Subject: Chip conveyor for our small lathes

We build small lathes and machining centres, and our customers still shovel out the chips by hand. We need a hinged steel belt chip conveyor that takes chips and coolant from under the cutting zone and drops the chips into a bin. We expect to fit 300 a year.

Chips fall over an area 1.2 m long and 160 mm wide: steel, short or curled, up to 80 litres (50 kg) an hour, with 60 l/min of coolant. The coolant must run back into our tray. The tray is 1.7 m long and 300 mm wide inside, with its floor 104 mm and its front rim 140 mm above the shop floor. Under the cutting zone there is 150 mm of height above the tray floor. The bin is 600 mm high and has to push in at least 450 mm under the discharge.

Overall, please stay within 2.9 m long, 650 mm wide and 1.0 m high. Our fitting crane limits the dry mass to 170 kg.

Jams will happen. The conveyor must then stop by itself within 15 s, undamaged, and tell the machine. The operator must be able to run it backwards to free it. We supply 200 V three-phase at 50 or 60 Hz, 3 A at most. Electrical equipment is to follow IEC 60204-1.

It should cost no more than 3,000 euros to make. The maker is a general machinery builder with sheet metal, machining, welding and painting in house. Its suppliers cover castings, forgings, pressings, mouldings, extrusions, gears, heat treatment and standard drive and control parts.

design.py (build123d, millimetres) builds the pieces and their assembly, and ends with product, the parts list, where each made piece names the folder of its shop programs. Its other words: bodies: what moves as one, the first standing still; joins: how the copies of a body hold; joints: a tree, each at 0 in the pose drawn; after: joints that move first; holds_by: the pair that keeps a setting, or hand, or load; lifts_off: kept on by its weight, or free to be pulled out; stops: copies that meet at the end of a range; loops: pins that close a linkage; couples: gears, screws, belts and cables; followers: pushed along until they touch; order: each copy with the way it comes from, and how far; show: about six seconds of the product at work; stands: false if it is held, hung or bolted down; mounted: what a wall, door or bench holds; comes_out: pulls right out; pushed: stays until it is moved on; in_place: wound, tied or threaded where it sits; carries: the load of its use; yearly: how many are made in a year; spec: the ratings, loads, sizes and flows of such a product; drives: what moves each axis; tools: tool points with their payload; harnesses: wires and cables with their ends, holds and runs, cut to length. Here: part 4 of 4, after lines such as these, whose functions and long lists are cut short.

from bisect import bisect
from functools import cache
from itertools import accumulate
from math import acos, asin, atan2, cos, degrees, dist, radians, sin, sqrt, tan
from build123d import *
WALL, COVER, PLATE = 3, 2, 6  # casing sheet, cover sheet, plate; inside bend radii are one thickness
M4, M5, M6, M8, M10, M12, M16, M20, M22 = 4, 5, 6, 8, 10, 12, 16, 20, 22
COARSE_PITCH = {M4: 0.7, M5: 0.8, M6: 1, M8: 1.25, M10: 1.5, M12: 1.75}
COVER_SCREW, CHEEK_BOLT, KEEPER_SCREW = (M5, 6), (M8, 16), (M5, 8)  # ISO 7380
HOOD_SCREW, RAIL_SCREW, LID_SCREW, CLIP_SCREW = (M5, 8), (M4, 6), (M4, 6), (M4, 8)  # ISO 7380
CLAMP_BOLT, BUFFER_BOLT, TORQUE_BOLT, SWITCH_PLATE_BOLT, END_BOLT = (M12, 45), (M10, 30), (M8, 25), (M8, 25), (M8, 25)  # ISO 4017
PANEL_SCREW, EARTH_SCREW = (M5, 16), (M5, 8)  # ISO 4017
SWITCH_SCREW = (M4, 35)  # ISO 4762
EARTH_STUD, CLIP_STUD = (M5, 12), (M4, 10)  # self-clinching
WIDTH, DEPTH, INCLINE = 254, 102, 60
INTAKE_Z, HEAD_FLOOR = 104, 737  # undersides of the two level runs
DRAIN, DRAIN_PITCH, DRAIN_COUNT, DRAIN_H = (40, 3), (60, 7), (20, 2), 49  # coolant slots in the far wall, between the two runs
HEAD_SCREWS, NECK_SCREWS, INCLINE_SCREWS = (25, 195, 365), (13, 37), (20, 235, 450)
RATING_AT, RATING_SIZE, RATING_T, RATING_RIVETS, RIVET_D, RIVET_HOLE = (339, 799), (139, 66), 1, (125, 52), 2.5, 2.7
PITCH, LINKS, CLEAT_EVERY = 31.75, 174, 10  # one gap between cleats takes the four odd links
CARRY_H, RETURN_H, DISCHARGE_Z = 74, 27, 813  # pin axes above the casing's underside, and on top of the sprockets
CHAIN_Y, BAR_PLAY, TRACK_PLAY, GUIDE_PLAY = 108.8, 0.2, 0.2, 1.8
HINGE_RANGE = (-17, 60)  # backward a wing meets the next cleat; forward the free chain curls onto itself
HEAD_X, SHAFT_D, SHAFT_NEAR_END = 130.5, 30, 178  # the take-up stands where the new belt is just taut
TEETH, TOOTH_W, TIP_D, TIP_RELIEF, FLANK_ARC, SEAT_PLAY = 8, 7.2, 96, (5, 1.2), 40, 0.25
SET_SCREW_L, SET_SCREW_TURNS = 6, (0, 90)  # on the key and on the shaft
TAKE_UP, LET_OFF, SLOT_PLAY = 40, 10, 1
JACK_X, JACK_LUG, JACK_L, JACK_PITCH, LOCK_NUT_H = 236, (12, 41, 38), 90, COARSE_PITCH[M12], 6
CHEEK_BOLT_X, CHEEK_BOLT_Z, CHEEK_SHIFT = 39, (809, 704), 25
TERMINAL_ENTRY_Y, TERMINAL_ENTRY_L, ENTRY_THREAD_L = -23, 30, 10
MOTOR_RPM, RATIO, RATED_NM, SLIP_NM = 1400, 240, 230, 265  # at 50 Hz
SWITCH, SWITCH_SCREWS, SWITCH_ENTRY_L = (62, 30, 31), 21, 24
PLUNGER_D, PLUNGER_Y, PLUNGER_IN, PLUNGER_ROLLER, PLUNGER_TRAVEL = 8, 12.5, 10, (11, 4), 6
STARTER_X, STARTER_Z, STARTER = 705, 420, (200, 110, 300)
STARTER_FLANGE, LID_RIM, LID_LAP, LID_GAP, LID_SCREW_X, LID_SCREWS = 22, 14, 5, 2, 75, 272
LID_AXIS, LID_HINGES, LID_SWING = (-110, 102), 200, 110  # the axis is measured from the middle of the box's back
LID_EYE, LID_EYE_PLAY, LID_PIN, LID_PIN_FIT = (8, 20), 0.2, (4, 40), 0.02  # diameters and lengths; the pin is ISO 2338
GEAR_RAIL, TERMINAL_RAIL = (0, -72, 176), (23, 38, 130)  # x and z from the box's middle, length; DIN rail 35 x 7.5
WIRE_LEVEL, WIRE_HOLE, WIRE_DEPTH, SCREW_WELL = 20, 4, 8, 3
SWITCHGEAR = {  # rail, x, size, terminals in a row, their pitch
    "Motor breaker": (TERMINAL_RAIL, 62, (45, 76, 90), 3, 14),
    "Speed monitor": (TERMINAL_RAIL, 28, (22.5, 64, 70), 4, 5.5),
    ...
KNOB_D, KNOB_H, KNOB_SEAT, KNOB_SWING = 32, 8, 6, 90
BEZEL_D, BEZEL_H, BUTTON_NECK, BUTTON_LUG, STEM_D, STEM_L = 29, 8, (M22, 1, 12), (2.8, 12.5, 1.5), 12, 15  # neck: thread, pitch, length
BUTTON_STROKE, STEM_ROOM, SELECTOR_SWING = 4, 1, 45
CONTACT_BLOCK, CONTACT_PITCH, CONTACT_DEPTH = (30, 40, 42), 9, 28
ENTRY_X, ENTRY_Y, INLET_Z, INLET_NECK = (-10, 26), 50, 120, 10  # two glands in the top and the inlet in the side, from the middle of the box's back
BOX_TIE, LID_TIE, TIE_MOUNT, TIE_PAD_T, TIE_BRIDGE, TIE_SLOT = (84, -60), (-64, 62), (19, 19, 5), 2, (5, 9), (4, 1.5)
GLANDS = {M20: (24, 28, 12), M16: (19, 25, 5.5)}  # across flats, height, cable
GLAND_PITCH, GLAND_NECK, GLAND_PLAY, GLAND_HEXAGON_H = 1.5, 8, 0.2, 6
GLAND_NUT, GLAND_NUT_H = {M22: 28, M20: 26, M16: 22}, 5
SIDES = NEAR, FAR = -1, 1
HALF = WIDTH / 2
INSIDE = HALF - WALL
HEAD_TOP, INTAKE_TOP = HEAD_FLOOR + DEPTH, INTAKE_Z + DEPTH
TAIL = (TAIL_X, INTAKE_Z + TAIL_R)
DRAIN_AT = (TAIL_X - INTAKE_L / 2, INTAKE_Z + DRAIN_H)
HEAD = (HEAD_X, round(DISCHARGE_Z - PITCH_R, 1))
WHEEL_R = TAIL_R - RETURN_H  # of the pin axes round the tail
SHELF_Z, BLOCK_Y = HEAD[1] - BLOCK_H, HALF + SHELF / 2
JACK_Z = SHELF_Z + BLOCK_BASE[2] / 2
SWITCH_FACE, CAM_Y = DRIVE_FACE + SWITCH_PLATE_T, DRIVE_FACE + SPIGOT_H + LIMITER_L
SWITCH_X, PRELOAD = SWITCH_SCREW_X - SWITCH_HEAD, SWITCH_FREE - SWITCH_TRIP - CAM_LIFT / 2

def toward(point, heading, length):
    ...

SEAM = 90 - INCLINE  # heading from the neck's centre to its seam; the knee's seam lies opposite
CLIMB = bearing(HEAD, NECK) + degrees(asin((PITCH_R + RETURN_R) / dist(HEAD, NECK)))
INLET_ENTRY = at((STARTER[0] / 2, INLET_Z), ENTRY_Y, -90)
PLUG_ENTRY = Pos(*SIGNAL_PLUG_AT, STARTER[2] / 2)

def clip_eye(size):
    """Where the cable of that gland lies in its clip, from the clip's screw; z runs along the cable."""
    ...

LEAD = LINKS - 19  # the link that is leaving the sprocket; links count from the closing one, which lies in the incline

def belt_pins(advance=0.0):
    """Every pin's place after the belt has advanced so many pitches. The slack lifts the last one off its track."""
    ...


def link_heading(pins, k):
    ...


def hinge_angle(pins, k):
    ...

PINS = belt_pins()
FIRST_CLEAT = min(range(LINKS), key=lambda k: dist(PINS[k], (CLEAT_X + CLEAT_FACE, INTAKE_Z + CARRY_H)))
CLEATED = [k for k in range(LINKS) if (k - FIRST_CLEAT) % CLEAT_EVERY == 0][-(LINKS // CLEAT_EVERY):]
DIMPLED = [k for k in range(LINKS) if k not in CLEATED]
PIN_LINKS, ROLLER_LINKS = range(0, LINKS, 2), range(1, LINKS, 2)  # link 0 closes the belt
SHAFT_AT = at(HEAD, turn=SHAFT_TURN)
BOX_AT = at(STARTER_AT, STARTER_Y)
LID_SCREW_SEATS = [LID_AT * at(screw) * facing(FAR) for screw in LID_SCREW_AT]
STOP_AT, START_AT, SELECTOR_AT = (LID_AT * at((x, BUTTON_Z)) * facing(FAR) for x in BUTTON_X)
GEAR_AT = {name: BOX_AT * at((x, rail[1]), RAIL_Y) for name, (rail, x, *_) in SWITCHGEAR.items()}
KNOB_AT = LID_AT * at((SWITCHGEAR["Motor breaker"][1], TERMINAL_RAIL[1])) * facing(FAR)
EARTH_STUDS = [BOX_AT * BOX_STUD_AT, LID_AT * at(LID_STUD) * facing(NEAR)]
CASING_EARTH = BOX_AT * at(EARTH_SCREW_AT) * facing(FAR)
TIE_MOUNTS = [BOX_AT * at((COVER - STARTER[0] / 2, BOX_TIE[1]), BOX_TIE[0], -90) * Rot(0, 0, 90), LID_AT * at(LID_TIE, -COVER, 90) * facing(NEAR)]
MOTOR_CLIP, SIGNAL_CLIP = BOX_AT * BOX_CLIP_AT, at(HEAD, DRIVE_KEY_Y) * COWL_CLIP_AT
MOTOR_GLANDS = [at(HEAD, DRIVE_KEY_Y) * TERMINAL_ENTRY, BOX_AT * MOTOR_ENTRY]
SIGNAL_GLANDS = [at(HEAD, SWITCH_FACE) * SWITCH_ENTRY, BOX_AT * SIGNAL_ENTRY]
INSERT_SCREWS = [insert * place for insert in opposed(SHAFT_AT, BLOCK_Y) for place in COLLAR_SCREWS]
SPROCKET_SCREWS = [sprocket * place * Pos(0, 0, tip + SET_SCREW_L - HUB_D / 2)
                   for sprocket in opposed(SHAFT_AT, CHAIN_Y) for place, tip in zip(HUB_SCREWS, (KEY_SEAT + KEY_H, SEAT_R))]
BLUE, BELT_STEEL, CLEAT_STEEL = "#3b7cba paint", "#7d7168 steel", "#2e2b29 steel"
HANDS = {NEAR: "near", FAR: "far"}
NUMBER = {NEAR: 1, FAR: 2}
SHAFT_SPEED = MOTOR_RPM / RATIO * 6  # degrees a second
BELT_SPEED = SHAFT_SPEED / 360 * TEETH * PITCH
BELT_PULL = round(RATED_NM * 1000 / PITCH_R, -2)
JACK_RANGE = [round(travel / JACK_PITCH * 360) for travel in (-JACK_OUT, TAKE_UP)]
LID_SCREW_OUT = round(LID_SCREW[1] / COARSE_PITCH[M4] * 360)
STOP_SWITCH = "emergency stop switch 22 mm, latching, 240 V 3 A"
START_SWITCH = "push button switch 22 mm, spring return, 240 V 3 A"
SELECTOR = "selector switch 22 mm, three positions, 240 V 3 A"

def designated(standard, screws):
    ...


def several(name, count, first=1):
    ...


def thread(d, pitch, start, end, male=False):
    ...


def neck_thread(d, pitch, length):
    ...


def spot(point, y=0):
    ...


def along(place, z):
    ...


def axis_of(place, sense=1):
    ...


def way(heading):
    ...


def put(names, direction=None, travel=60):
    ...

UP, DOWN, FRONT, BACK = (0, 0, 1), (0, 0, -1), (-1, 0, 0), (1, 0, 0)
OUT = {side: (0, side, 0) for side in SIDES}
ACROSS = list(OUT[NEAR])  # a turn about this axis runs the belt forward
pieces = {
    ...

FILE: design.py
    "Control supply": {"bought": "DIN rail power supply 100-240 V to 24 V DC 15 W, safety isolating transformer to IEC 61558-2-16, short-circuit proof",
                       "material": "PC", "finish": "dark grey plastic", "grams": 80},
    "Terminal strip": {"bought": "terminal strip 6 x 2.5 mm2 with end stops, three of them earth", "material": "PA6", "finish": "grey plastic", "grams": 75},
    "Supply inlet": {"bought": "M23 power panel connector IP67 with potted leads, 3 poles and earth, 630 V 28 A", "material": "zinc", "finish": "nickel",
                     "threads": neck_thread(M20, GLAND_PITCH, INLET_NECK)},
    "Signal plug": {"bought": "M12 panel connector IP67 with potted leads, 4 pins, 250 V 4 A", "material": "zinc", "finish": "nickel",
                    "threads": neck_thread(M16, GLAND_PITCH, INLET_NECK)},
    "Motor cable gland": {"bought": "cable gland M20x1.5", "material": "PA6", "finish": "black plastic", "threads": neck_thread(M20, GLAND_PITCH, GLAND_NECK)},
    "Signal cable gland": {"bought": "cable gland M16x1.5", "material": "PA6", "finish": "black plastic", "threads": neck_thread(M16, GLAND_PITCH, GLAND_NECK)},
    **{name: {"bought": f"gland lock nut M{d}x1.5", "material": "PA6", "finish": "black plastic",
              "threads": [thread(d, GLAND_PITCH, (0, 0, 0), (0, 0, GLAND_NUT_H))]}
       for name, d in (("Large gland nut", M20), ("Small gland nut", M16))},
    "Stop switch": {"bought": STOP_SWITCH, "material": "PA6", "finish": "yellow plastic", "threads": neck_thread(*BUTTON_NECK)},
    "Stop button": {"bought": STOP_SWITCH, "material": "PA6", "finish": "red plastic"},
    "Start switch": {"bought": START_SWITCH, "material": "PA6", "finish": "chrome", "threads": neck_thread(*BUTTON_NECK)},
    "Start button": {"bought": START_SWITCH, "material": "PA6", "finish": "green plastic"},
    "Selector switch": {"bought": SELECTOR, "material": "PA6", "finish": "chrome", "threads": neck_thread(*BUTTON_NECK)},
    "Selector knob": {"bought": SELECTOR, "material": "PA6", "finish": "black plastic"},
    **{name: {"bought": f"contact block with collar, {kind}, 240 V 3 A", "material": "PA6", "finish": "dark grey plastic",
              "threads": [thread(*BUTTON_NECK[:2], (0, 0, -COVER), (0, 0, -COVER - BUTTON_NECK[2]))]}
       for name, kind in (("Stop contact block", "normally closed from 1 to 3, positive opening"), ("Contact block", "normally open from 3 to 1 and to 2"))},
    **{name: {"bought": size, "finish": BLUE} for name, size in {
        **designated("ISO7380", {"Cover screw": COVER_SCREW, "Cheek bolt": CHEEK_BOLT}),
        **designated("ISO4017", {"Clamp bolt": CLAMP_BOLT}),
        # The lower cheek nut is thin, so that a socket passes it onto the clamp nut
        "Cheek washer": "ISO7089 M8", "Cheek nut": "ISO4032 M8", "Thin cheek nut": "ISO4035 M8", "Lock nut": "ISO4035 M12"}.items()},
    **{name: {"bought": size} for name, size in {
        **designated("ISO7380", {"Keeper screw": KEEPER_SCREW, "Hood screw": HOOD_SCREW, "Rail screw": RAIL_SCREW, "Clip screw": CLIP_SCREW}),
        # The screws of shaft and drive are set with thread locker, those through the starter's back with sealant
        **designated("ISO4017", {"Torque plate bolt": TORQUE_BOLT, "Switch plate bolt": SWITCH_PLATE_BOLT, "Shaft end bolt": END_BOLT,
                                 "Buffer bolt": BUFFER_BOLT, "Panel screw": PANEL_SCREW, "Earth screw": EARTH_SCREW}),
        **designated("ISO4026", {"Insert set screw": (M6, SET_SCREW_L), "Sprocket set screw": (M6, SET_SCREW_L)}),
        **designated("ISO4762", {"Switch screw": SWITCH_SCREW}),
        **designated("STUD", {"Earth stud": EARTH_STUD, "Clip stud": CLIP_STUD}),
        "Rivet": f"RIVET {RIVET_D}x{RATING_T + WALL}", "Earth nut": "ISO7040 M5", "Clip nut": "ISO10511 M4",
        "Switch plate washer": "ISO7089 M8", "Lid hinge pin": f"ISO2338 {LID_PIN[0]}x{LID_PIN[1]}"}.items()},
}


def side_frame(side):
    """One side of the casing, welded flat on the bench: each copy, where it comes from, and what it is welded to."""
    hand, n, inward, square = HANDS[side], NUMBER[side], OUT[-side], way(SEAM)
    head, incline, intake = f"Head wall {hand}-1", f"Incline wall-{n}", f"Intake wall {hand}-1"
    return [(intake, None), (incline, OUT[side], intake), (head, OUT[side], incline),
            (f"Knee guide-{n}", inward, intake, incline), (f"Ramp guide-{n}", inward, intake, f"Knee guide-{n}"),
            (f"Head guide-{n}", inward, head), (f"Neck guide-{n}", inward, head, f"Knee guide-{n}"),
            (f"Knee track-{n}", inward, intake, incline), (f"Intake track-{n}", inward, intake, f"Knee track-{n}"),
            (f"Head track-{n}", inward, head, f"Knee track-{n}"), (f"Neck return guide-{n}", inward, head),
            *((f"{name}-{n}", inward, intake) for name in ("Knee return guide", "Tail boss")), (f"Knee return track-{n}", inward, intake, incline),
            (f"Intake return track-{n}", inward, intake, f"Knee return track-{n}"), (f"Neck return track-{n}", inward, head, f"Knee return track-{n}"),
            (f"Neck shoulder-{n}", inward, head), (f"Knee shoulder-{n}", inward, intake), (f"Ramp shoulder-{n}", inward, intake),
            (f"Head riser {hand}-1", inward, head), (f"Neck riser-{n}", inward, f"Neck shoulder-{n}"), (f"Incline riser-{n}", inward, incline),
            (f"Knee riser-{n}", inward, f"Knee shoulder-{n}"), (f"Neck flange-{n}", OUT[side], f"Neck riser-{n}"),
            (f"Apron flange-{n}", square, f"Knee riser-{n}"), (f"Ramp lip-{n}", inward, f"Ramp shoulder-{n}"), (f"Skirt {hand}-1", inward, intake),
            *((f"Skirt gusset-{k}", OUT[side], f"Skirt {hand}-1", intake) for k in (n, n + 2)),
            (f"Shelf {hand}-1", OUT[side], head), (f"Shelf gusset-{n}", BACK, f"Shelf {hand}-1"), (f"Jack lug-{n}", OUT[side], head)]


def stand_side(side):
    n, intake = NUMBER[side], f"Intake wall {HANDS[side]}-1"
    leg, incline, brace = f"Leg-{n}", f"Incline wall-{n}", f"Side brace-{n}"
    return [(leg, OUT[side], incline), (f"Foot-{n}", OUT[side], leg), (brace, OUT[side], leg, intake),
            (f"Lifting lug-{n}", OUT[side], incline, leg), (f"Lifting lug-{n + 2}", OUT[side], intake, brace)]


INTAKE_WALLS = ["Intake wall near-1", "Intake wall far-1"]
WELDED_ACROSS = [("Intake pan-1", DOWN, *INTAKE_WALLS), ("Knee pan-1", way(240), *INTAKE_WALLS, "Intake pan-1"),
                 ("Neck pan-1", way(250), "Head wall near-1", "Head wall far-1"),
                 ("Incline pan-1", way(180 + SEAM), *several("Incline wall", 2), "Knee pan-1", "Neck pan-1"),
                 ("Tail cap-1", BACK, *INTAKE_WALLS, "Intake pan-1"), *stand_side(NEAR), *stand_side(FAR),
                 ("Cross brace-1", FRONT, *several("Leg", 2)), ("Starter bracket-1", OUT[FAR], "Incline wall-2", "Leg-2"),
                 ("Keeper pad-1", OUT[FAR], "Intake wall far-1"), ("Reaction bracket-1", OUT[FAR], "Head wall far-1")]


def plate_of(k):
    return f"Cleat plate-{CLEATED.index(k) + 1}" if k in CLEATED else f"Hinge plate-{DIMPLED.index(k) + 1}"


def welded_to_plate(k):
    cleat = [(f"Cleat-{CLEATED.index(k) + 1}", way(link_heading(PINS, k) - 90))] if k in CLEATED else []
    return [*cleat, (f"Wing left-{k + 1}", OUT[NEAR]), (f"Wing right-{k + 1}", OUT[FAR])]


def meshing(k):
    """A link is meshed from the belt's back, so that a cleat slips under the last wings' ears; round the wheels, from its face."""
    return way(link_heading(PINS, k) + (90 if hinge_angle(PINS, k) < 90 / TEETH else -90))


def pins_of(k):
    return several("Cross pin", 2, k - 1) if k else several("Closing pin", 2)


def link_copies(k):
    if k in ROLLER_LINKS:
        chain = several("Roller link", 2, k)
    else:
        chain = [*pins_of(k), *several("Inner side bar", 2, k + 1), *several("Outer side bar", 2, k + 1), *several("Split pin", 0 if k else 4)]
    return [plate_of(k), *(name for name, direction in welded_to_plate(k)), *chain]


def belt_hinge(k):
    """The sprockets drive the lead link; the others hang on it, hinge by hinge, both ways round to the closing link."""
    on, moves, sense = (k - 1, k, 1) if k > LEAD else (k, k - 1, -1)
    return {"name": f"hinge {k}", "type": "hinge", "on": f"link {on}", "moves": f"link {moves}", "at": spot(PINS[k]), "axis": [0, -sense, 0],
            "range": [round(limit - hinge_angle(PINS, k), 1) for limit in HINGE_RANGE], "limp": True}


def running(advance):
    """Every joint's value once the sprockets have pulled in so many pitches."""
    pins = belt_pins(advance)
    return {"head shaft": advance * 360 / TEETH,
            **{f"{HANDS[side]} tail wheel": degrees(advance * PITCH / WHEEL_R) for side in SIDES},
            **{f"hinge {k}": round(hinge_angle(pins, k) - hinge_angle(PINS, k), 5) for k in range(1, LINKS)}}


def in_box(*points):
    """Places measured from the middle of the starter box's back."""
    return [along(BOX_AT * Pos(*point), 0) for point in points]


def terminals(name, side, **pins):
    """Ferrules in the upper or lower row of a device. Each pin is given its place in the row, counted from the mouth's side."""
    (width, depth, height), poles, pitch = SWITCHGEAR[name][2:]

    def entry(pole):
        return along(GEAR_AT[name] * Pos((pole - (poles + 1) / 2) * pitch, WIRE_LEVEL, 0), side[2] * height / 2)

    return {"on": f"{name}-1", "by": "ferrule", "at": entry(sum(pins.values()) / len(pins)), "out": list(side),
            "pins": {pin: entry(pole) for pin, pole in pins.items()}}


def contacts(block, device, **pins):
    """Ferrules in the contact block of a device in the lid."""
    def entry(pole):
        return along(device * Pos((pole - 2) * CONTACT_PITCH, CONTACT_BLOCK[1] / 2, 0), -CONTACT_DEPTH)

    return {"on": block, "by": "ferrule", "at": entry(2), "out": list(DOWN), "pins": {pin: entry(pole) for pin, pole in pins.items()}}


def leads(plug, entry, rise=0):
    """A row of the leads that are potted into a panel plug, so far off its axis."""
    return {"on": plug, "by": "lead", "at": along(BOX_AT * entry * Pos(rise, 0, 0), -INLET_NECK), "out": axis_of(entry, -1), "row": ACROSS, "pitch": 5}


def earth_lug(stud, place, out):
    return {"on": stud, "by": "ring M5", "at": along(place, COVER), "out": list(out), "row": axis_of(place)}


def jumper(name, start, end, length, points, wires, after=None):
    """Wires from one place in the starter to another, each (net, pin, pin, size and colour, amps)."""
    return {"name": name, "after": after or WIRED_AFTER, "ends": {"a": start, "b": end},
            "runs": [{"via": ["a", length, *in_box(*points), "b"], "dressed": True}],
            "wires": [[net, f"a.{a}", f"b.{b}", *rest] for net, a, b, *rest in wires]}


def cable(name, kind, size, glands, clip, ends, route, cores):
    """A jacketed cable from a unit on the drive, through a gland, a clip and a gland, to the starter's terminals."""
    grip, eye = GLANDS[size][1] / 2, clip * clip_eye(size)
    return {"name": name, "after": WIRED_AFTER, "ends": ends,
            "holds": {**{f"gland {n}": {"by": f"{name} gland-{n}", "at": along(place, grip), "along": axis_of(place)} for n, place in enumerate(glands, 1)},
                      "clip": {"by": f"{name} clip-1", "at": along(eye, 0), "along": axis_of(eye)}},
            "runs": [route], "cables": [{"kind": kind, "d": GLANDS[size][2], "from": "unit", "to": "starter", "cores": cores}]}


WIRED_AFTER = "Clip screw-1"  # the clips are closed over their cables, and the lid is wired and earthed before it is shut
POWER, CONTROL, SIGNAL, EARTH = ("1.5 mm2 black", 2), ("0.75 mm2 blue flex", 0.2), ("0.5 mm2 orange 600 V", 0.1), ("1.5 mm2 green-yellow flex", 0)
CONTROL_FEED = ("0.75 mm2 black flex", 0.1)
LOOM_D, LOOM_Y = 10, 58
LOOM_LIFT = TIE_MOUNT[2] + LOOM_D / 2
LID_LOOM, BOX_LOOM = (STARTER[1] + LID_GAP - LOOM_LIFT, LID_TIE[1]), (LOOM_Y, LOOM_D - STARTER[2] / 2)  # y and z of the level runs

# Supply: 200 V three-phase, 2 A, from the machine tool to the inlet; then motor breaker, which is the main switch, reversing contactor,
#   terminals U, V, W, motor cable, motor. The contactor pair's own bridges cross two phases, interlock the coils and join their A2.
# Control: two phases behind the motor breaker go through the control breaker to the isolating control supply. Its 24 V DC, 0.2 A, go
#   through stop switch, start switch and selector to the coils. Its 0 V is earthed and goes straight to A2 of coils and monitor, so
#   that an earth fault on any switched wire shorts the supply and drops the contactor (IEC 60204-1, 9.4.3.1).
#   The forward contactor's holding contact bridges the start switch: the belt runs on until it is stopped, reverses only while
#   the start button is held, and doesn't start by itself when the stop is released or the supply returns.
#   The stop switch's contact is normally closed, the others are normally open.
# Jam: the speed monitor is fed with the forward coil, and its first contact lies in series with the holding contact. It feeds 24 V to the
#   motion switch through the signal cable, and opens when the cam's pulse, due every 10.3 s, stays away for 12 s: the motor stops and stays off.
# Signal: the monitor's second contact, dry, 24 V 0.1 A, tells the machine tool through the signal plug that the belt runs forward.
# Earth: from the inlet to the three earth terminals, which the rail joins, and from these to the motor, the studs of box and lid,
#   the control supply's 0 V, and the casing's own screw in the bare thread of the starter bracket.
harnesses = [
    jumper("Supply wires", leads("Supply inlet-1", INLET_ENTRY, -5), terminals("Motor breaker", UP, L1=3, L2=2, L3=1), 57, [(62, 44, 115)],
           [(f"L{n}", n, f"L{n}", *POWER) for n in (1, 2, 3)]),
    jumper("Contactor feed", terminals("Motor breaker", DOWN, T1=3, T2=2, T3=1), terminals("Reversing contactor", UP, L1=10, L2=9, L3=8), 28, [],
           [(f"1L{n}", f"T{n}", f"L{n}", *POWER) for n in (1, 2, 3)]),
    jumper("Motor wires", terminals("Reversing contactor", DOWN, T1=5, T2=4, T3=3), terminals("Terminal strip", DOWN, U=2, V=3, W=4), 204,
           [(24, 37, -132), (-19, 37, -132), (-19, 37, -30), (-12, 37, -12)], [(net, f"T{n}", net, *POWER) for n, net in enumerate("UVW", 1)]),

    jumper("Control feed", terminals("Reversing contactor", UP, L2=4, L3=3), terminals("Control breaker", UP, P1=1, P3=2), 112,
           [(20, 37, -20), (0, 22, -18), (-30, 22, -10), (-50, 37, -4)], [("1L2", "L2", "P1", POWER[0], 0.1), ("1L3", "L3", "P3", POWER[0], 0.1)]),
    jumper("Control supply feed", terminals("Control breaker", DOWN, P2=1, P4=2), terminals("Control supply", DOWN, N=1, L=3), 92,
           [(-50, 38, -138), (-52, 18, -141), (-76, 18, -141), (-78, 38, -140)],
           [("2L2", "P2", "L", *CONTROL_FEED), ("2L3", "P4", "N", *CONTROL_FEED)], after="Terminal strip-1"),  # before the panel goes in
    jumper("Signal wires", leads("Signal plug-1", PLUG_ENTRY), terminals("Speed monitor", UP, K23=3, K24=4), 71, [(56, 30, 124), (36, 36, 100)],
           [("RUNNING 1", 1, "K23", *SIGNAL), ("RUNNING 2", 2, "K24", *SIGNAL)]),
    jumper("Supply earth", leads("Supply inlet-1", INLET_ENTRY, 5), terminals("Terminal strip", UP, PE=6), 157,
           [(76, 46, 125), (68, 18, 122), (6, 20, 115), (6, 37, 85)],
           [("PE", 1, "PE", *EARTH)]),
    jumper("Box earth", terminals("Terminal strip", DOWN, PE=6), earth_lug("Earth stud-1", EARTH_STUDS[0], UP), 228,
           [(6, 37, -10), (15, 65, -16), (95, 65, -16)], [("PE", "PE", 1, *EARTH)]),
    jumper("Casing earth", terminals("Terminal strip", UP, PE=1), earth_lug("Earth screw-1", CASING_EARTH, BACK), 80,
           [(-25, 37, 84), (-25, 24, 110), (-25, 5, 110)], [("PE", "PE", 1, *EARTH)]),
    {"name": "Control loom", "after": WIRED_AFTER,
     "ends": {"supply": terminals("Control supply", UP, PLUS=1, MINUS1=2, MINUS2=3), "reverse": terminals("Reversing contactor", DOWN, A2=1, A1=2),
              "earth": terminals("Terminal strip", DOWN, PE=5), "bond": terminals("Terminal strip", DOWN, PE=1),
              "lid": earth_lug("Earth stud-2", EARTH_STUDS[1], UP),
              "forward": terminals("Reversing contactor", DOWN, A1=7, H13=8, H14=9),
              "monitor": terminals("Speed monitor", DOWN, A1=1, A2=2, K13=3, K14=4), "stop": contacts("Stop contact block-1", STOP_AT, IN=1, OUT=3),
              "selector": contacts("Contact block-1", SELECTOR_AT, FWD=1, REV=2, IN=3), "start": contacts("Contact block-2", START_AT, OUT=1, IN=3)},
     "holds": {"box tie": {"tie": "Tie mount-1", "at": along(TIE_MOUNTS[0], LOOM_LIFT), "along": list(UP)},
               "lid tie": {"tie": "Tie mount-2", "at": along(TIE_MOUNTS[1], LOOM_LIFT), "along": list(BACK)},
               **{f"{name} fork": {"at": in_box(place)[0], "along": list(BACK)} for name, place in (
                   ("selector", (-52, *LID_LOOM)), ("start", (-4, *LID_LOOM)), ("coil", (-18, *BOX_LOOM)))},
               "rail fork": {"at": in_box((-17, 56, -48))[0], "along": list(UP)}},
     # The loom, with the lid's earth wire in it, crosses to the lid in a bow along the hinges' axis.
     "runs": [{"via": ["box tie", 175, *in_box((-84, 78, -20), (-72, 66, 20), (-80, 76, 56)), "lid tie"], "cover": "spiral"},
              ["lid tie", 12, "selector fork"],
              *({"via": [start, length, *in_box(*points), end], "dressed": True} for start, length, points, end in (
                  ("selector fork", 38, [(-38, 90, 60)], "selector"), ("selector fork", 48, [], "start fork"),
                  ("selector fork", 79, [(-30, 106, 52), (-20, 109, 36)], "lid"),
                  ("start fork", 41, [(12, 90, 60)], "start"), ("start fork", 80, [(27, 101, 64), (62, 86, 68)], "stop"),
                  ("box tie", 154, [(-88, 84, -140), (-45, *BOX_LOOM)], "coil fork"), ("coil fork", 56, [(2, 56, -138), (2, 40, -116)], "reverse"),
                  ("coil fork", 113, [(44, *BOX_LOOM), (60, 37, -130)], "forward"),
                  ("coil fork", 104, [(-4, 64, -132), (-17, 60, -105)], "rail fork"), ("rail fork", 79, [(0, 54, -28), (28, 50, -22)], "monitor"),
                  ("rail fork", 66, [(-10, 54, -20), (0, 42, -6)], "earth"), ("rail fork", 62, [(-24, 48, -14)], "bond"),
                  ("rail fork", 118, [(-22, 62, -18), (-50, 62, -2), (-78, 50, 2)], "supply")))],
     "wires": [*([*wire, *CONTROL] for wire in (
         ("+24V", "supply.PLUS", "stop.IN"), ("RUN", "stop.OUT", "start.IN"), ("RUN", "start.IN", "monitor.K13"),
         ("TURNING", "monitor.K14", "forward.H13"), ("FWD", "forward.A1", "monitor.A1"), ("0V", "reverse.A2", "monitor.A2"),
         ("HOLD", "forward.H14", "start.OUT"), ("HOLD", "start.OUT", "selector.IN"),  # twin ferrules at the start switch and the coils
         ("FWD", "selector.FWD", "forward.A1"), ("REV", "selector.REV", "reverse.A1"), ("0V", "supply.MINUS1", "reverse.A2"))),
         ["0V>PE", "supply.MINUS2", "bond.PE", *EARTH], ["PE", "earth.PE", "lid.1", *EARTH]]},
    cable("Motor cable", "4x1.5 rubber cable", M20, MOTOR_GLANDS, MOTOR_CLIP,
          {"unit": {"on": "Gearmotor-1", "by": "screw", "at": along(MOTOR_GLANDS[0], -TERMINAL_ENTRY_L), "out": list(BACK), "row": ACROSS, "pitch": 4},
           "starter": terminals("Terminal strip", UP, U=2, V=3, W=4, PE=5)},
          ["unit", 42, "gland 1", 440, [465, 212, 694], [500, 190, 661], [523, 181, 622], [552, 180, 587], [588, 180, 561], [633, 180, 548], [680, 198, 565],
           "clip", 350, [697, 210, 700], [697, 218, 762], [712, 213, 804], [748, 200, 819], [785, 187, 799], "gland 2", 101, "starter"],
          [[net, str(n), net, colour, amps] for n, (net, colour, amps) in enumerate(
              (("U", "brown", 2), ("V", "black", 2), ("W", "grey", 2), ("PE", "green-yellow", 0)), 1)]),
    cable("Signal cable", "2x0.5 oil-proof cable", M16, SIGNAL_GLANDS, SIGNAL_CLIP,
          {"unit": {"on": "Motion switch-1", "by": "screw", "at": along(SIGNAL_GLANDS[0], -SWITCH_ENTRY_L), "out": list(BACK), "row": list(UP), "pitch": 3},
           "starter": terminals("Speed monitor", UP, S1=1, S2=2)},
          ["unit", 35, "gland 1", 230, "clip", 500, [580, 322, 795], [700, 275, 840], [795, 220, 835], [828, 188, 777], "gland 2", 90, "starter"],
          [["MOTION 1", "1", "S1", "brown", 0.1], ["MOTION 2", "2", "S2", "blue", 0.1]]),
]

SHOW_PITCHES, SHOW_STEPS = 4, 8
LOADED = [k for k in CLEATED if abs(PINS[k][1] - INTAKE_Z - CARRY_H) < 0.1]  # cleated links in the intake

product = {
    "name": "Hinged steel belt chip conveyor",
    "yearly": 300,
    "pieces": pieces,
    "bodies": {
        "frame": ["Intake wall near-1"],
        "take-up": [*several("Pillow block", 2), *several("Insert outer ring", 2), *several("Clamp bolt", 4), *several("Slot washer", 4),
                    *several("Clamp nut", 4), "Gearmotor-1", "Torque plate-1", "Torque buffer-1", "Buffer bolt-1",
                    *several("Torque plate bolt", 4), "Switch plate-1", *several("Switch plate washer", 2), *several("Switch plate bolt", 2),
                    "Motion switch-1", *several("Switch screw", 2), "Drive hood-1", *several("Hood screw", 2), "Motor cable gland-1",
                    "Signal cable gland-1", "Signal cable clip-1", "Clip screw-1"],
        "head shaft": ["Head shaft-1", *several("Sprocket", 2), *several("Sprocket key", 2), *several("Sprocket set screw", 4),
                       *several("Insert inner ring", 2), *several("Insert set screw", 4), "Drive key-1", "Gearmotor output-1",
                       "Support ring-1", "Cam-1", "Cam pin-1", "Shaft end bolt-1"],
        "plunger": ["Switch plunger-1"],
        "stop button": ["Stop button-1"],
        "start button": ["Start button-1"],
        "selector": ["Selector knob-1"],
        "main switch": ["Switch handle-1"],
        "breaker": ["Breaker knob-1"],
        "starter lid": ["Starter lid-1", "Lid gasket-1", "Earth stud-2", "Earth nut-2", "Tie mount-2", "Handle plate-1", "Handle nut-1",
                        "Stop switch-1", "Start switch-1", "Selector switch-1", "Stop contact block-1", *several("Contact block", 2)],
        **{f"lid screw {n}": [f"Lid screw-{n}"] for n in (1, 2)},
        **{f"{HANDS[side]} jack screw": [f"Jack screw-{n}"] for side, n in NUMBER.items()},
        **{f"{HANDS[side]} tail wheel": [f"Tail wheel-{n}", f"Tail bush-{n}"] for side, n in NUMBER.items()},
        **{f"{HANDS[side]} cheek": [f"Cheek {HANDS[side]}-1", f"Cheek nut-{n}", f"Thin cheek nut-{n}",
                                    *(f"Cheek {name}-{k}" for name in ("bolt", "washer") for k in (n, n + 2))] for side, n in NUMBER.items()},
        **{f"link {k}": link_copies(k) for k in range(LINKS)},
    },
    "joins": [
        *([name, other, "weld"] for name, direction, *others in side_frame(NEAR) + side_frame(FAR) + WELDED_ACROSS for other in others),  # MIG
        ["Cam pin-1", "Head shaft-1", "press"],
        ["Lid gasket-1", "Starter lid-1", "glue"],
        *([pin, "Starter box-1", "press"] for pin in several("Lid hinge pin", 2)),
        *([f"{name}-1", "Switchgear rail-1" if rail == GEAR_RAIL else "Terminal rail-1", "snap"] for name, (rail, *_) in SWITCHGEAR.items()),
        ["Clip stud-1", "Starter box-1", "press"],  # the studs are clinched
        *([f"{name}-{n}", sheet, how] for name, how in (("Earth stud", "press"), ("Tie mount", "glue"))
          for n, sheet in enumerate(("Starter box-1", "Starter lid-1"), 1)),
        *([f"Tail bush-{n}", f"Tail wheel-{n}", "press"] for n in (1, 2)),
        *([name, plate_of(k), "weld"] for k in range(LINKS) for name, direction in welded_to_plate(k)),  # TIG; cleats along both feet
        *([f"Cleat-{n}", f"Wing {hand}-{k + 1}", "weld"] for n, k in enumerate(CLEATED, 1) for hand in ("left", "right")),
        *([pin, bar, "stake"] for k in PIN_LINKS[1:] for pin in pins_of(k) for bar in several("Outer side bar", 2, k + 1)),
        # Two pins and two outer bars make a closed ring, on which the plate and the inner bars ride with their play
        *([pins_of(k)[0], eye, "linked"] for k in PIN_LINKS[1:] for eye in (plate_of(k), *several("Inner side bar", 2, k + 1))),
    ],
    "joints": [
        # Both pillow blocks are clamped to their shelves, each by two bolts.
        {"name": "take-up", "type": "slide", "on": "frame", "moves": "take-up", "at": [HEAD_X, 0, SHELF_Z], "axis": list(FRONT),
         "range": [-LET_OFF, TAKE_UP], "holds_by": ["Pillow block-1", "Shelf near-1"]},
        {"name": "head shaft", "type": "hinge", "on": "take-up", "moves": "head shaft", "at": spot(HEAD), "axis": ACROSS},
        {"name": "plunger", "type": "slide", "on": "take-up", "moves": "plunger", "at": [HEAD_X + SWITCH_X, SWITCH_FACE + PLUNGER_Y, HEAD[1]],
         "axis": list(BACK), "range": [-PRELOAD, PLUNGER_TRAVEL - PRELOAD]},
        *({"name": f"{hand} jack screw", "type": "screw", "on": "frame", "moves": f"{hand} jack screw", "at": [JACK_X, side * BLOCK_Y, JACK_Z],
           "axis": list(FRONT), "pitch": JACK_PITCH, "range": JACK_RANGE, "comes_out": True,
           "holds_by": [f"Jack screw-{NUMBER[side]}", f"Lock nut-{NUMBER[side]}"]} for side, hand in HANDS.items()),
        *({"name": f"{hand} tail wheel", "type": "hinge", "on": "frame", "moves": f"{hand} tail wheel", "at": spot(TAIL, side * CHAIN_Y),
           "axis": ACROSS} for side, hand in HANDS.items()),
        *({"name": f"{hand} cheek", "type": "slide", "on": "frame", "moves": f"{hand} cheek", "at": [CHEEK_BOLT_X, side * INSIDE, CHEEK_BOLT_Z[0]],
           "axis": list(FRONT), "range": [-CHEEK_SHIFT, CHEEK_SHIFT], "holds_by": [f"Cheek {hand}-1", f"Head wall {hand}-1"]}
          for side, hand in HANDS.items()),
        *({"name": f"lid screw {n}", "type": "screw", "on": "frame", "moves": f"lid screw {n}", "at": along(seat, 0), "axis": list(OUT[FAR]),
           "pitch": COARSE_PITCH[M4], "range": [0, LID_SCREW_OUT], "comes_out": True, "holds_by": [f"Lid screw-{n}", "Starter lid-1"]}
          for n, seat in enumerate(LID_SCREW_SEATS, 1)),
        {"name": "starter lid", "type": "hinge", "on": "frame", "moves": "starter lid", "at": in_box((*LID_AXIS, 0))[0], "axis": list(UP),
         "range": [0, LID_SWING], "after": {f"lid screw {n}": LID_SCREW_OUT for n in (1, 2)}, "holds_by": "hand"},
        {"name": "stop button", "type": "slide", "on": "starter lid", "moves": "stop button", "at": along(STOP_AT, 0), "axis": ACROSS,
         "range": [0, BUTTON_STROKE], "holds_by": ["Stop button-1", "Stop switch-1"]},
        {"name": "start button", "type": "slide", "on": "starter lid", "moves": "start button", "at": along(START_AT, 0), "axis": ACROSS,
         "range": [0, BUTTON_STROKE]},
        {"name": "selector", "type": "hinge", "on": "starter lid", "moves": "selector", "at": along(SELECTOR_AT, 0), "axis": ACROSS,
         "range": [-SELECTOR_SWING, SELECTOR_SWING], "holds_by": ["Selector knob-1", "Selector switch-1"]},
        {"name": "main switch", "type": "hinge", "on": "starter lid", "moves": "main switch", "at": along(KNOB_AT, 0), "axis": ACROSS,
         "range": [0, KNOB_SWING]},
        {"name": "breaker", "type": "hinge", "on": "frame", "moves": "breaker", "at": along(KNOB_AT, 0), "axis": ACROSS,
         "range": [0, KNOB_SWING], "holds_by": ["Breaker knob-1", "Motor breaker-1"]},
        # The belt runs endlessly on its tracks, and lifts off them only as far as hold-downs and casing let it
        {"name": "belt", "type": "slide", "on": "frame", "moves": f"link {LEAD}", "at": spot(PINS[LEAD]), "axis": way(CLIMB), "lifts_off": True},
        *(belt_hinge(k) for k in [*range(LEAD, 0, -1), *range(LEAD + 1, LINKS)]),
    ],
    "stops": [
        *({"joint": "take-up", "at": end, "between": ["Clamp bolt-1", "Shelf near-1"]} for end in (-LET_OFF, TAKE_UP)),
        *({"joint": f"{hand} cheek", "at": end, "between": [f"Cheek bolt-{NUMBER[side]}", f"Head wall {hand}-1"]}
          for side, hand in HANDS.items() for end in (-CHEEK_SHIFT, CHEEK_SHIFT)),
        *({"joint": "starter lid", "at": end, "between": ["Starter lid-1", "Starter box-1"]} for end in (0, LID_SWING)),
    ],
    "loops": [{"between": [f"link {LINKS - 1}", "link 0"], "at": spot(PINS[0]), "axis": ACROSS}],
    # Every roller link of both chains takes its turn on the sprockets, and turns a tail wheel as it passes
    "couples": [{"follows": "belt", "drive": "head shaft", "ratio": TEETH * PITCH / 360, "between": [f"Roller link-{LEAD}", "Sprocket-1"]}],
    "followers": [{"joint": "plunger", "between": ["Switch plunger-1", "Cam-1"], "toward": -1},
                  {"joint": "breaker", "between": ["Breaker knob-1", "Switch handle-1"], "pushed": True},
                  # Clamp nuts and lock nuts are slackened first, each side is set by its own screw, and the belt pulls it back
                  *({"joint": "take-up", "between": [f"Pillow block-{n}", f"Jack screw-{n}"], "pushed": True} for n in (1, 2))],
    "drives": [
        {"joint": "head shaft", "by": ["Gearmotor-1", "Gearmotor output-1"], "rated": RATED_NM, "peak": SLIP_NM, "speed": SHAFT_SPEED, "brake": False},
    ],
    # The chips lie spread over the whole carrying run
    "tools": [{"on": plate_of(FIRST_CLEAT + 2), "at": spot(toward(PINS[FIRST_CLEAT + 2], 180, PITCH / 2)), "payload_kg": 25}],
    "carries": [{"on": [plate_of(k) for k in LOADED], "newtons": 250}],
    "order": [
        *({"group": f"{HANDS[side]} side", "steps": [put(name, direction) for name, direction, *others in side_frame(side)]} for side in SIDES),
        put("@near side"), put("@far side", OUT[FAR]),
        *(put(name, direction, 100) for name, direction, *others in WELDED_ACROSS),
        put("Rating plate-1", OUT[NEAR]), put(several("Rivet", 4), OUT[NEAR], 20),
        *({"group": f"tail wheel {n}", "steps": [put(f"Tail wheel-{n}"), put(f"Tail bush-{n}", OUT[-side], 40)]} for side, n in NUMBER.items()),
        *({"put": [f"@tail wheel {n}"], "path": [[0, -side * 60, 0], [-120, 0, 0], [0, 0, 120]]} for side, n in NUMBER.items()),
        {"put": ["Tail spacer-1"], "path": [[-120, 0, 0], [0, 0, 120]]},
        put("Tail axle-1", OUT[FAR], 280), put("Axle keeper-1", DOWN, 20), put(several("Keeper screw", 2), OUT[FAR], 20),
        {"group": "head shaft", "steps": [
            put("Head shaft-1"), put("Cam pin-1", OUT[FAR], 20), put(several("Sprocket key", 2), axis_of(SHAFT_AT), 20),
            *(put(f"Sprocket-{n}", OUT[side], 250) for side, n in NUMBER.items()),
            *(put(f"Sprocket set screw-{k}", axis_of(place), 20) for k, place in enumerate(SPROCKET_SCREWS, 1)),
            *(put([f"Pillow block-{n}", f"Insert outer ring-{n}", f"Insert inner ring-{n}"], OUT[side], 200) for side, n in NUMBER.items()),
            *(put(f"Insert set screw-{k}", axis_of(place), 8) for k, place in enumerate(INSERT_SCREWS, 1))]},
        put("@head shaft", FRONT, 230),
        *({"group": f"link {k}", "steps": [put(plate_of(k)), *(put(name, direction, 5) for name, direction in welded_to_plate(k))]} for k in range(LINKS)),
        {"group": "belt", "steps": [
            put("@link 0"), *(put(f"@link {k}", meshing(k), 28) for k in range(1, LINKS)),
            put(several("Cross pin", LINKS - 2) + several("Closing pin", 2), OUT[NEAR], 250),
            *(put(several(name, LINKS)[n - 1::2], OUT[side], 25)
              for name in ("Inner side bar", "Roller link", "Outer side bar") for side, n in NUMBER.items())]},
        # It is fed in open at the mouth and round the tracks. With the take-up let off, its ends are clamped together 10 or more ahead of the
        # teeth, where the open shaft slots are clear of the pillow blocks; there the closing pins go in, with their bars
        {"put": ["@belt"], "in_place": "threaded"},
        {"put": several("Split pin", 4), "in_place": "opened"},
        put(several("Slot washer", 4), UP, 20), put(several("Clamp bolt", 4), UP), put(several("Clamp nut", 4), DOWN, 25),
        {"group": "drive", "steps": [put("Torque plate-1"), put("Torque buffer-1", OUT[NEAR]), put("Buffer bolt-1", OUT[NEAR]),
                                     put(["Gearmotor-1", "Gearmotor output-1"], OUT[FAR]), put(several("Torque plate bolt", 4), OUT[NEAR], 30)]},
        put("Support ring-1", OUT[FAR], 150), put("Drive key-1", axis_of(SHAFT_AT), 20), put("@drive", OUT[FAR], 200),
        *({"group": f"jack screw {n}", "steps": [put(f"Jack screw-{n}"), put(f"Lock nut-{n}", FRONT)]} for n in (1, 2)),
        *(put(f"@jack screw {n}", BACK, 40) for n in (1, 2)),
        put(["Cheek near-1", "Cheek far-1"], FRONT, 90),
        *(step for side, n in NUMBER.items() for step in (
            put([f"Cheek bolt-{n}", f"Cheek bolt-{n + 2}"], OUT[-side], 25),
            put([f"Cheek washer-{n}", f"Cheek washer-{n + 2}"], OUT[side], 12), put([f"Cheek nut-{n}", f"Thin cheek nut-{n}"], OUT[side], 12))),
        *(put(names, OUT[FAR]) for names in ("Switch plate-1", several("Switch plate washer", 2), several("Switch plate bolt", 2), "Cam-1",
                                             "Shaft end bolt-1", ["Motion switch-1", "Switch plunger-1"], several("Switch screw", 2))),
        put(["Motor cable gland-1", "Signal cable gland-1"], BACK, 15),
        {"group": "panel", "steps": [put("Starter panel-1"), *(put(names, OUT[FAR], 20) for names in (
            ["Switchgear rail-1", "Terminal rail-1"], several("Rail screw", 4), ["Motor breaker-1", "Breaker knob-1"], "Reversing contactor-1",
            "Control breaker-1", "Speed monitor-1", "Terminal strip-1"))]},
        {"group": "box", "steps": [put("Starter box-1"), put("Earth stud-1", BACK, 15), put("Clip stud-1", BACK, 15)]},
        *(put(names, OUT[FAR], 130) for names in ("@box", "@panel", several("Panel screw", 4), "Control supply-1")),
        put("Motor cable gland-2", UP, 15), put("Large gland nut-1", DOWN, 30), put("Signal cable gland-2", UP, 15), put("Small gland nut-1", DOWN, 30),
        put("Supply inlet-1", BACK, 15), {"put": ["Large gland nut-2"], "path": [[-12, 0, 0], [0, 0, -12], [0, 90, 0]]},
        put("Signal plug-1", UP, 15), put("Small gland nut-2", DOWN, 30), put("Tie mount-1", BACK, 10),
        *(put(name, FRONT, 20) for name in ("Motor cable clip-1", "Clip nut-1")),
        *(put(name, OUT[FAR], 20) for name in ("Signal cable clip-1", "Clip screw-1")),
        {"put": ["Earth nut-1"], "path": [[-12, 0, 0], [0, 0, 15], [0, 90, 0]]}, put("Earth screw-1", OUT[FAR], 120),
        put("Drive hood-1", OUT[FAR]), put(several("Hood screw", 2), OUT[FAR]),
        {"group": "lid", "steps": [
            put("Starter lid-1"),
            *(put(names, OUT[FAR], 20)
              for names in ("Earth stud-2", ["Handle plate-1", "Switch handle-1"], ["Stop switch-1", "Stop button-1"],
                            ["Start switch-1", "Start button-1"], ["Selector switch-1", "Selector knob-1"])),
            *(put(names, OUT[NEAR], 20)
              for names in ("Lid gasket-1", "Handle nut-1", "Stop contact block-1", several("Contact block", 2), "Tie mount-2", "Earth nut-2"))]},
        put("@lid", OUT[FAR]), put(several("Lid hinge pin", 2), UP, 45), put(several("Lid screw", 2), OUT[FAR], 20),
        put("Head cover-1", UP), put("Incline cover-1", way(SEAM)), put("Neck cover-1", way(INCLINE)),
        put(several("Cover screw", 6), UP, 20), *(put(several("Cover screw", 2, 7 + 2 * k), way(90 - turn), 20) for k, turn in enumerate(NECK_SCREWS)),
        put(several("Cover screw", 6, 11), way(SEAM), 20), put(several("Anchor screw", 2), UP),
    ],
    "show": [{"move": {"main switch": KNOB_SWING, "selector": SELECTOR_SWING}, "seconds": 0.4},
             {"move": {"start button": BUTTON_STROKE}, "seconds": 0.2},
             *({"move": {"start button": 0, **running(k / SHOW_STEPS)}, "seconds": round(PITCH / SHOW_STEPS / BELT_SPEED, 3), "steady": True}
               for k in range(1, SHOW_PITCHES * SHOW_STEPS + 1)),
             {"move": {"stop button": BUTTON_STROKE}, "seconds": 0.2}],
    "harnesses": harnesses,
    # The feet are anchored to the floor; the intake only rests in the machine tool's tank
    "stands": False,
    "mounted": [*several("Foot", 2), *several("Anchor screw", 2), "Intake pan-1"],
    "spec": {
        "grams": 140000,
        "size": [2525, None, 900], "volts": 200, "watts": 400,
        # The belt's pull is that at the rated torque; in a jam the limiter slips at 15 % more.
        "work": [{"drive": "head shaft", "by": "motor", "out": "belt", "travel": TEETH * PITCH, "newtons": BELT_PULL, "rated": SLIP_NM * 1000}],
        "loads": [{"joint": "head shaft", "newton_metres": SLIP_NM}],
        # Coolant, an emulsion of oil in water, falls into the open intake and leaves by the hinge gaps and all of the far wall's slots
        "flows": [{"of": "water", "bar": 0, "in": [DRAIN_AT[0], 0, INTAKE_TOP],
                   "out": [DRAIN_AT[0] + DRAIN_PITCH[0] / 2, HALF - WALL / 2, DRAIN_AT[1] - DRAIN_PITCH[1] / 2]}],
        "mates": [["Shelf near-1", "UCP 206 frame"], ["Shelf far-1", "UCP 206 frame"], ["Pillow block-1", "UCP 206"], ["Head shaft-1", "keyed shaft 28"],
                  ["Gearmotor-1", "worm box 075"], ["Torque plate-1", "worm box 075 drive"], ["Sprocket-1", "keyed hub 30"],
                  ["Starter lid-1", "22 hole", along(START_AT, 0), list(OUT[FAR])]],
    },
}
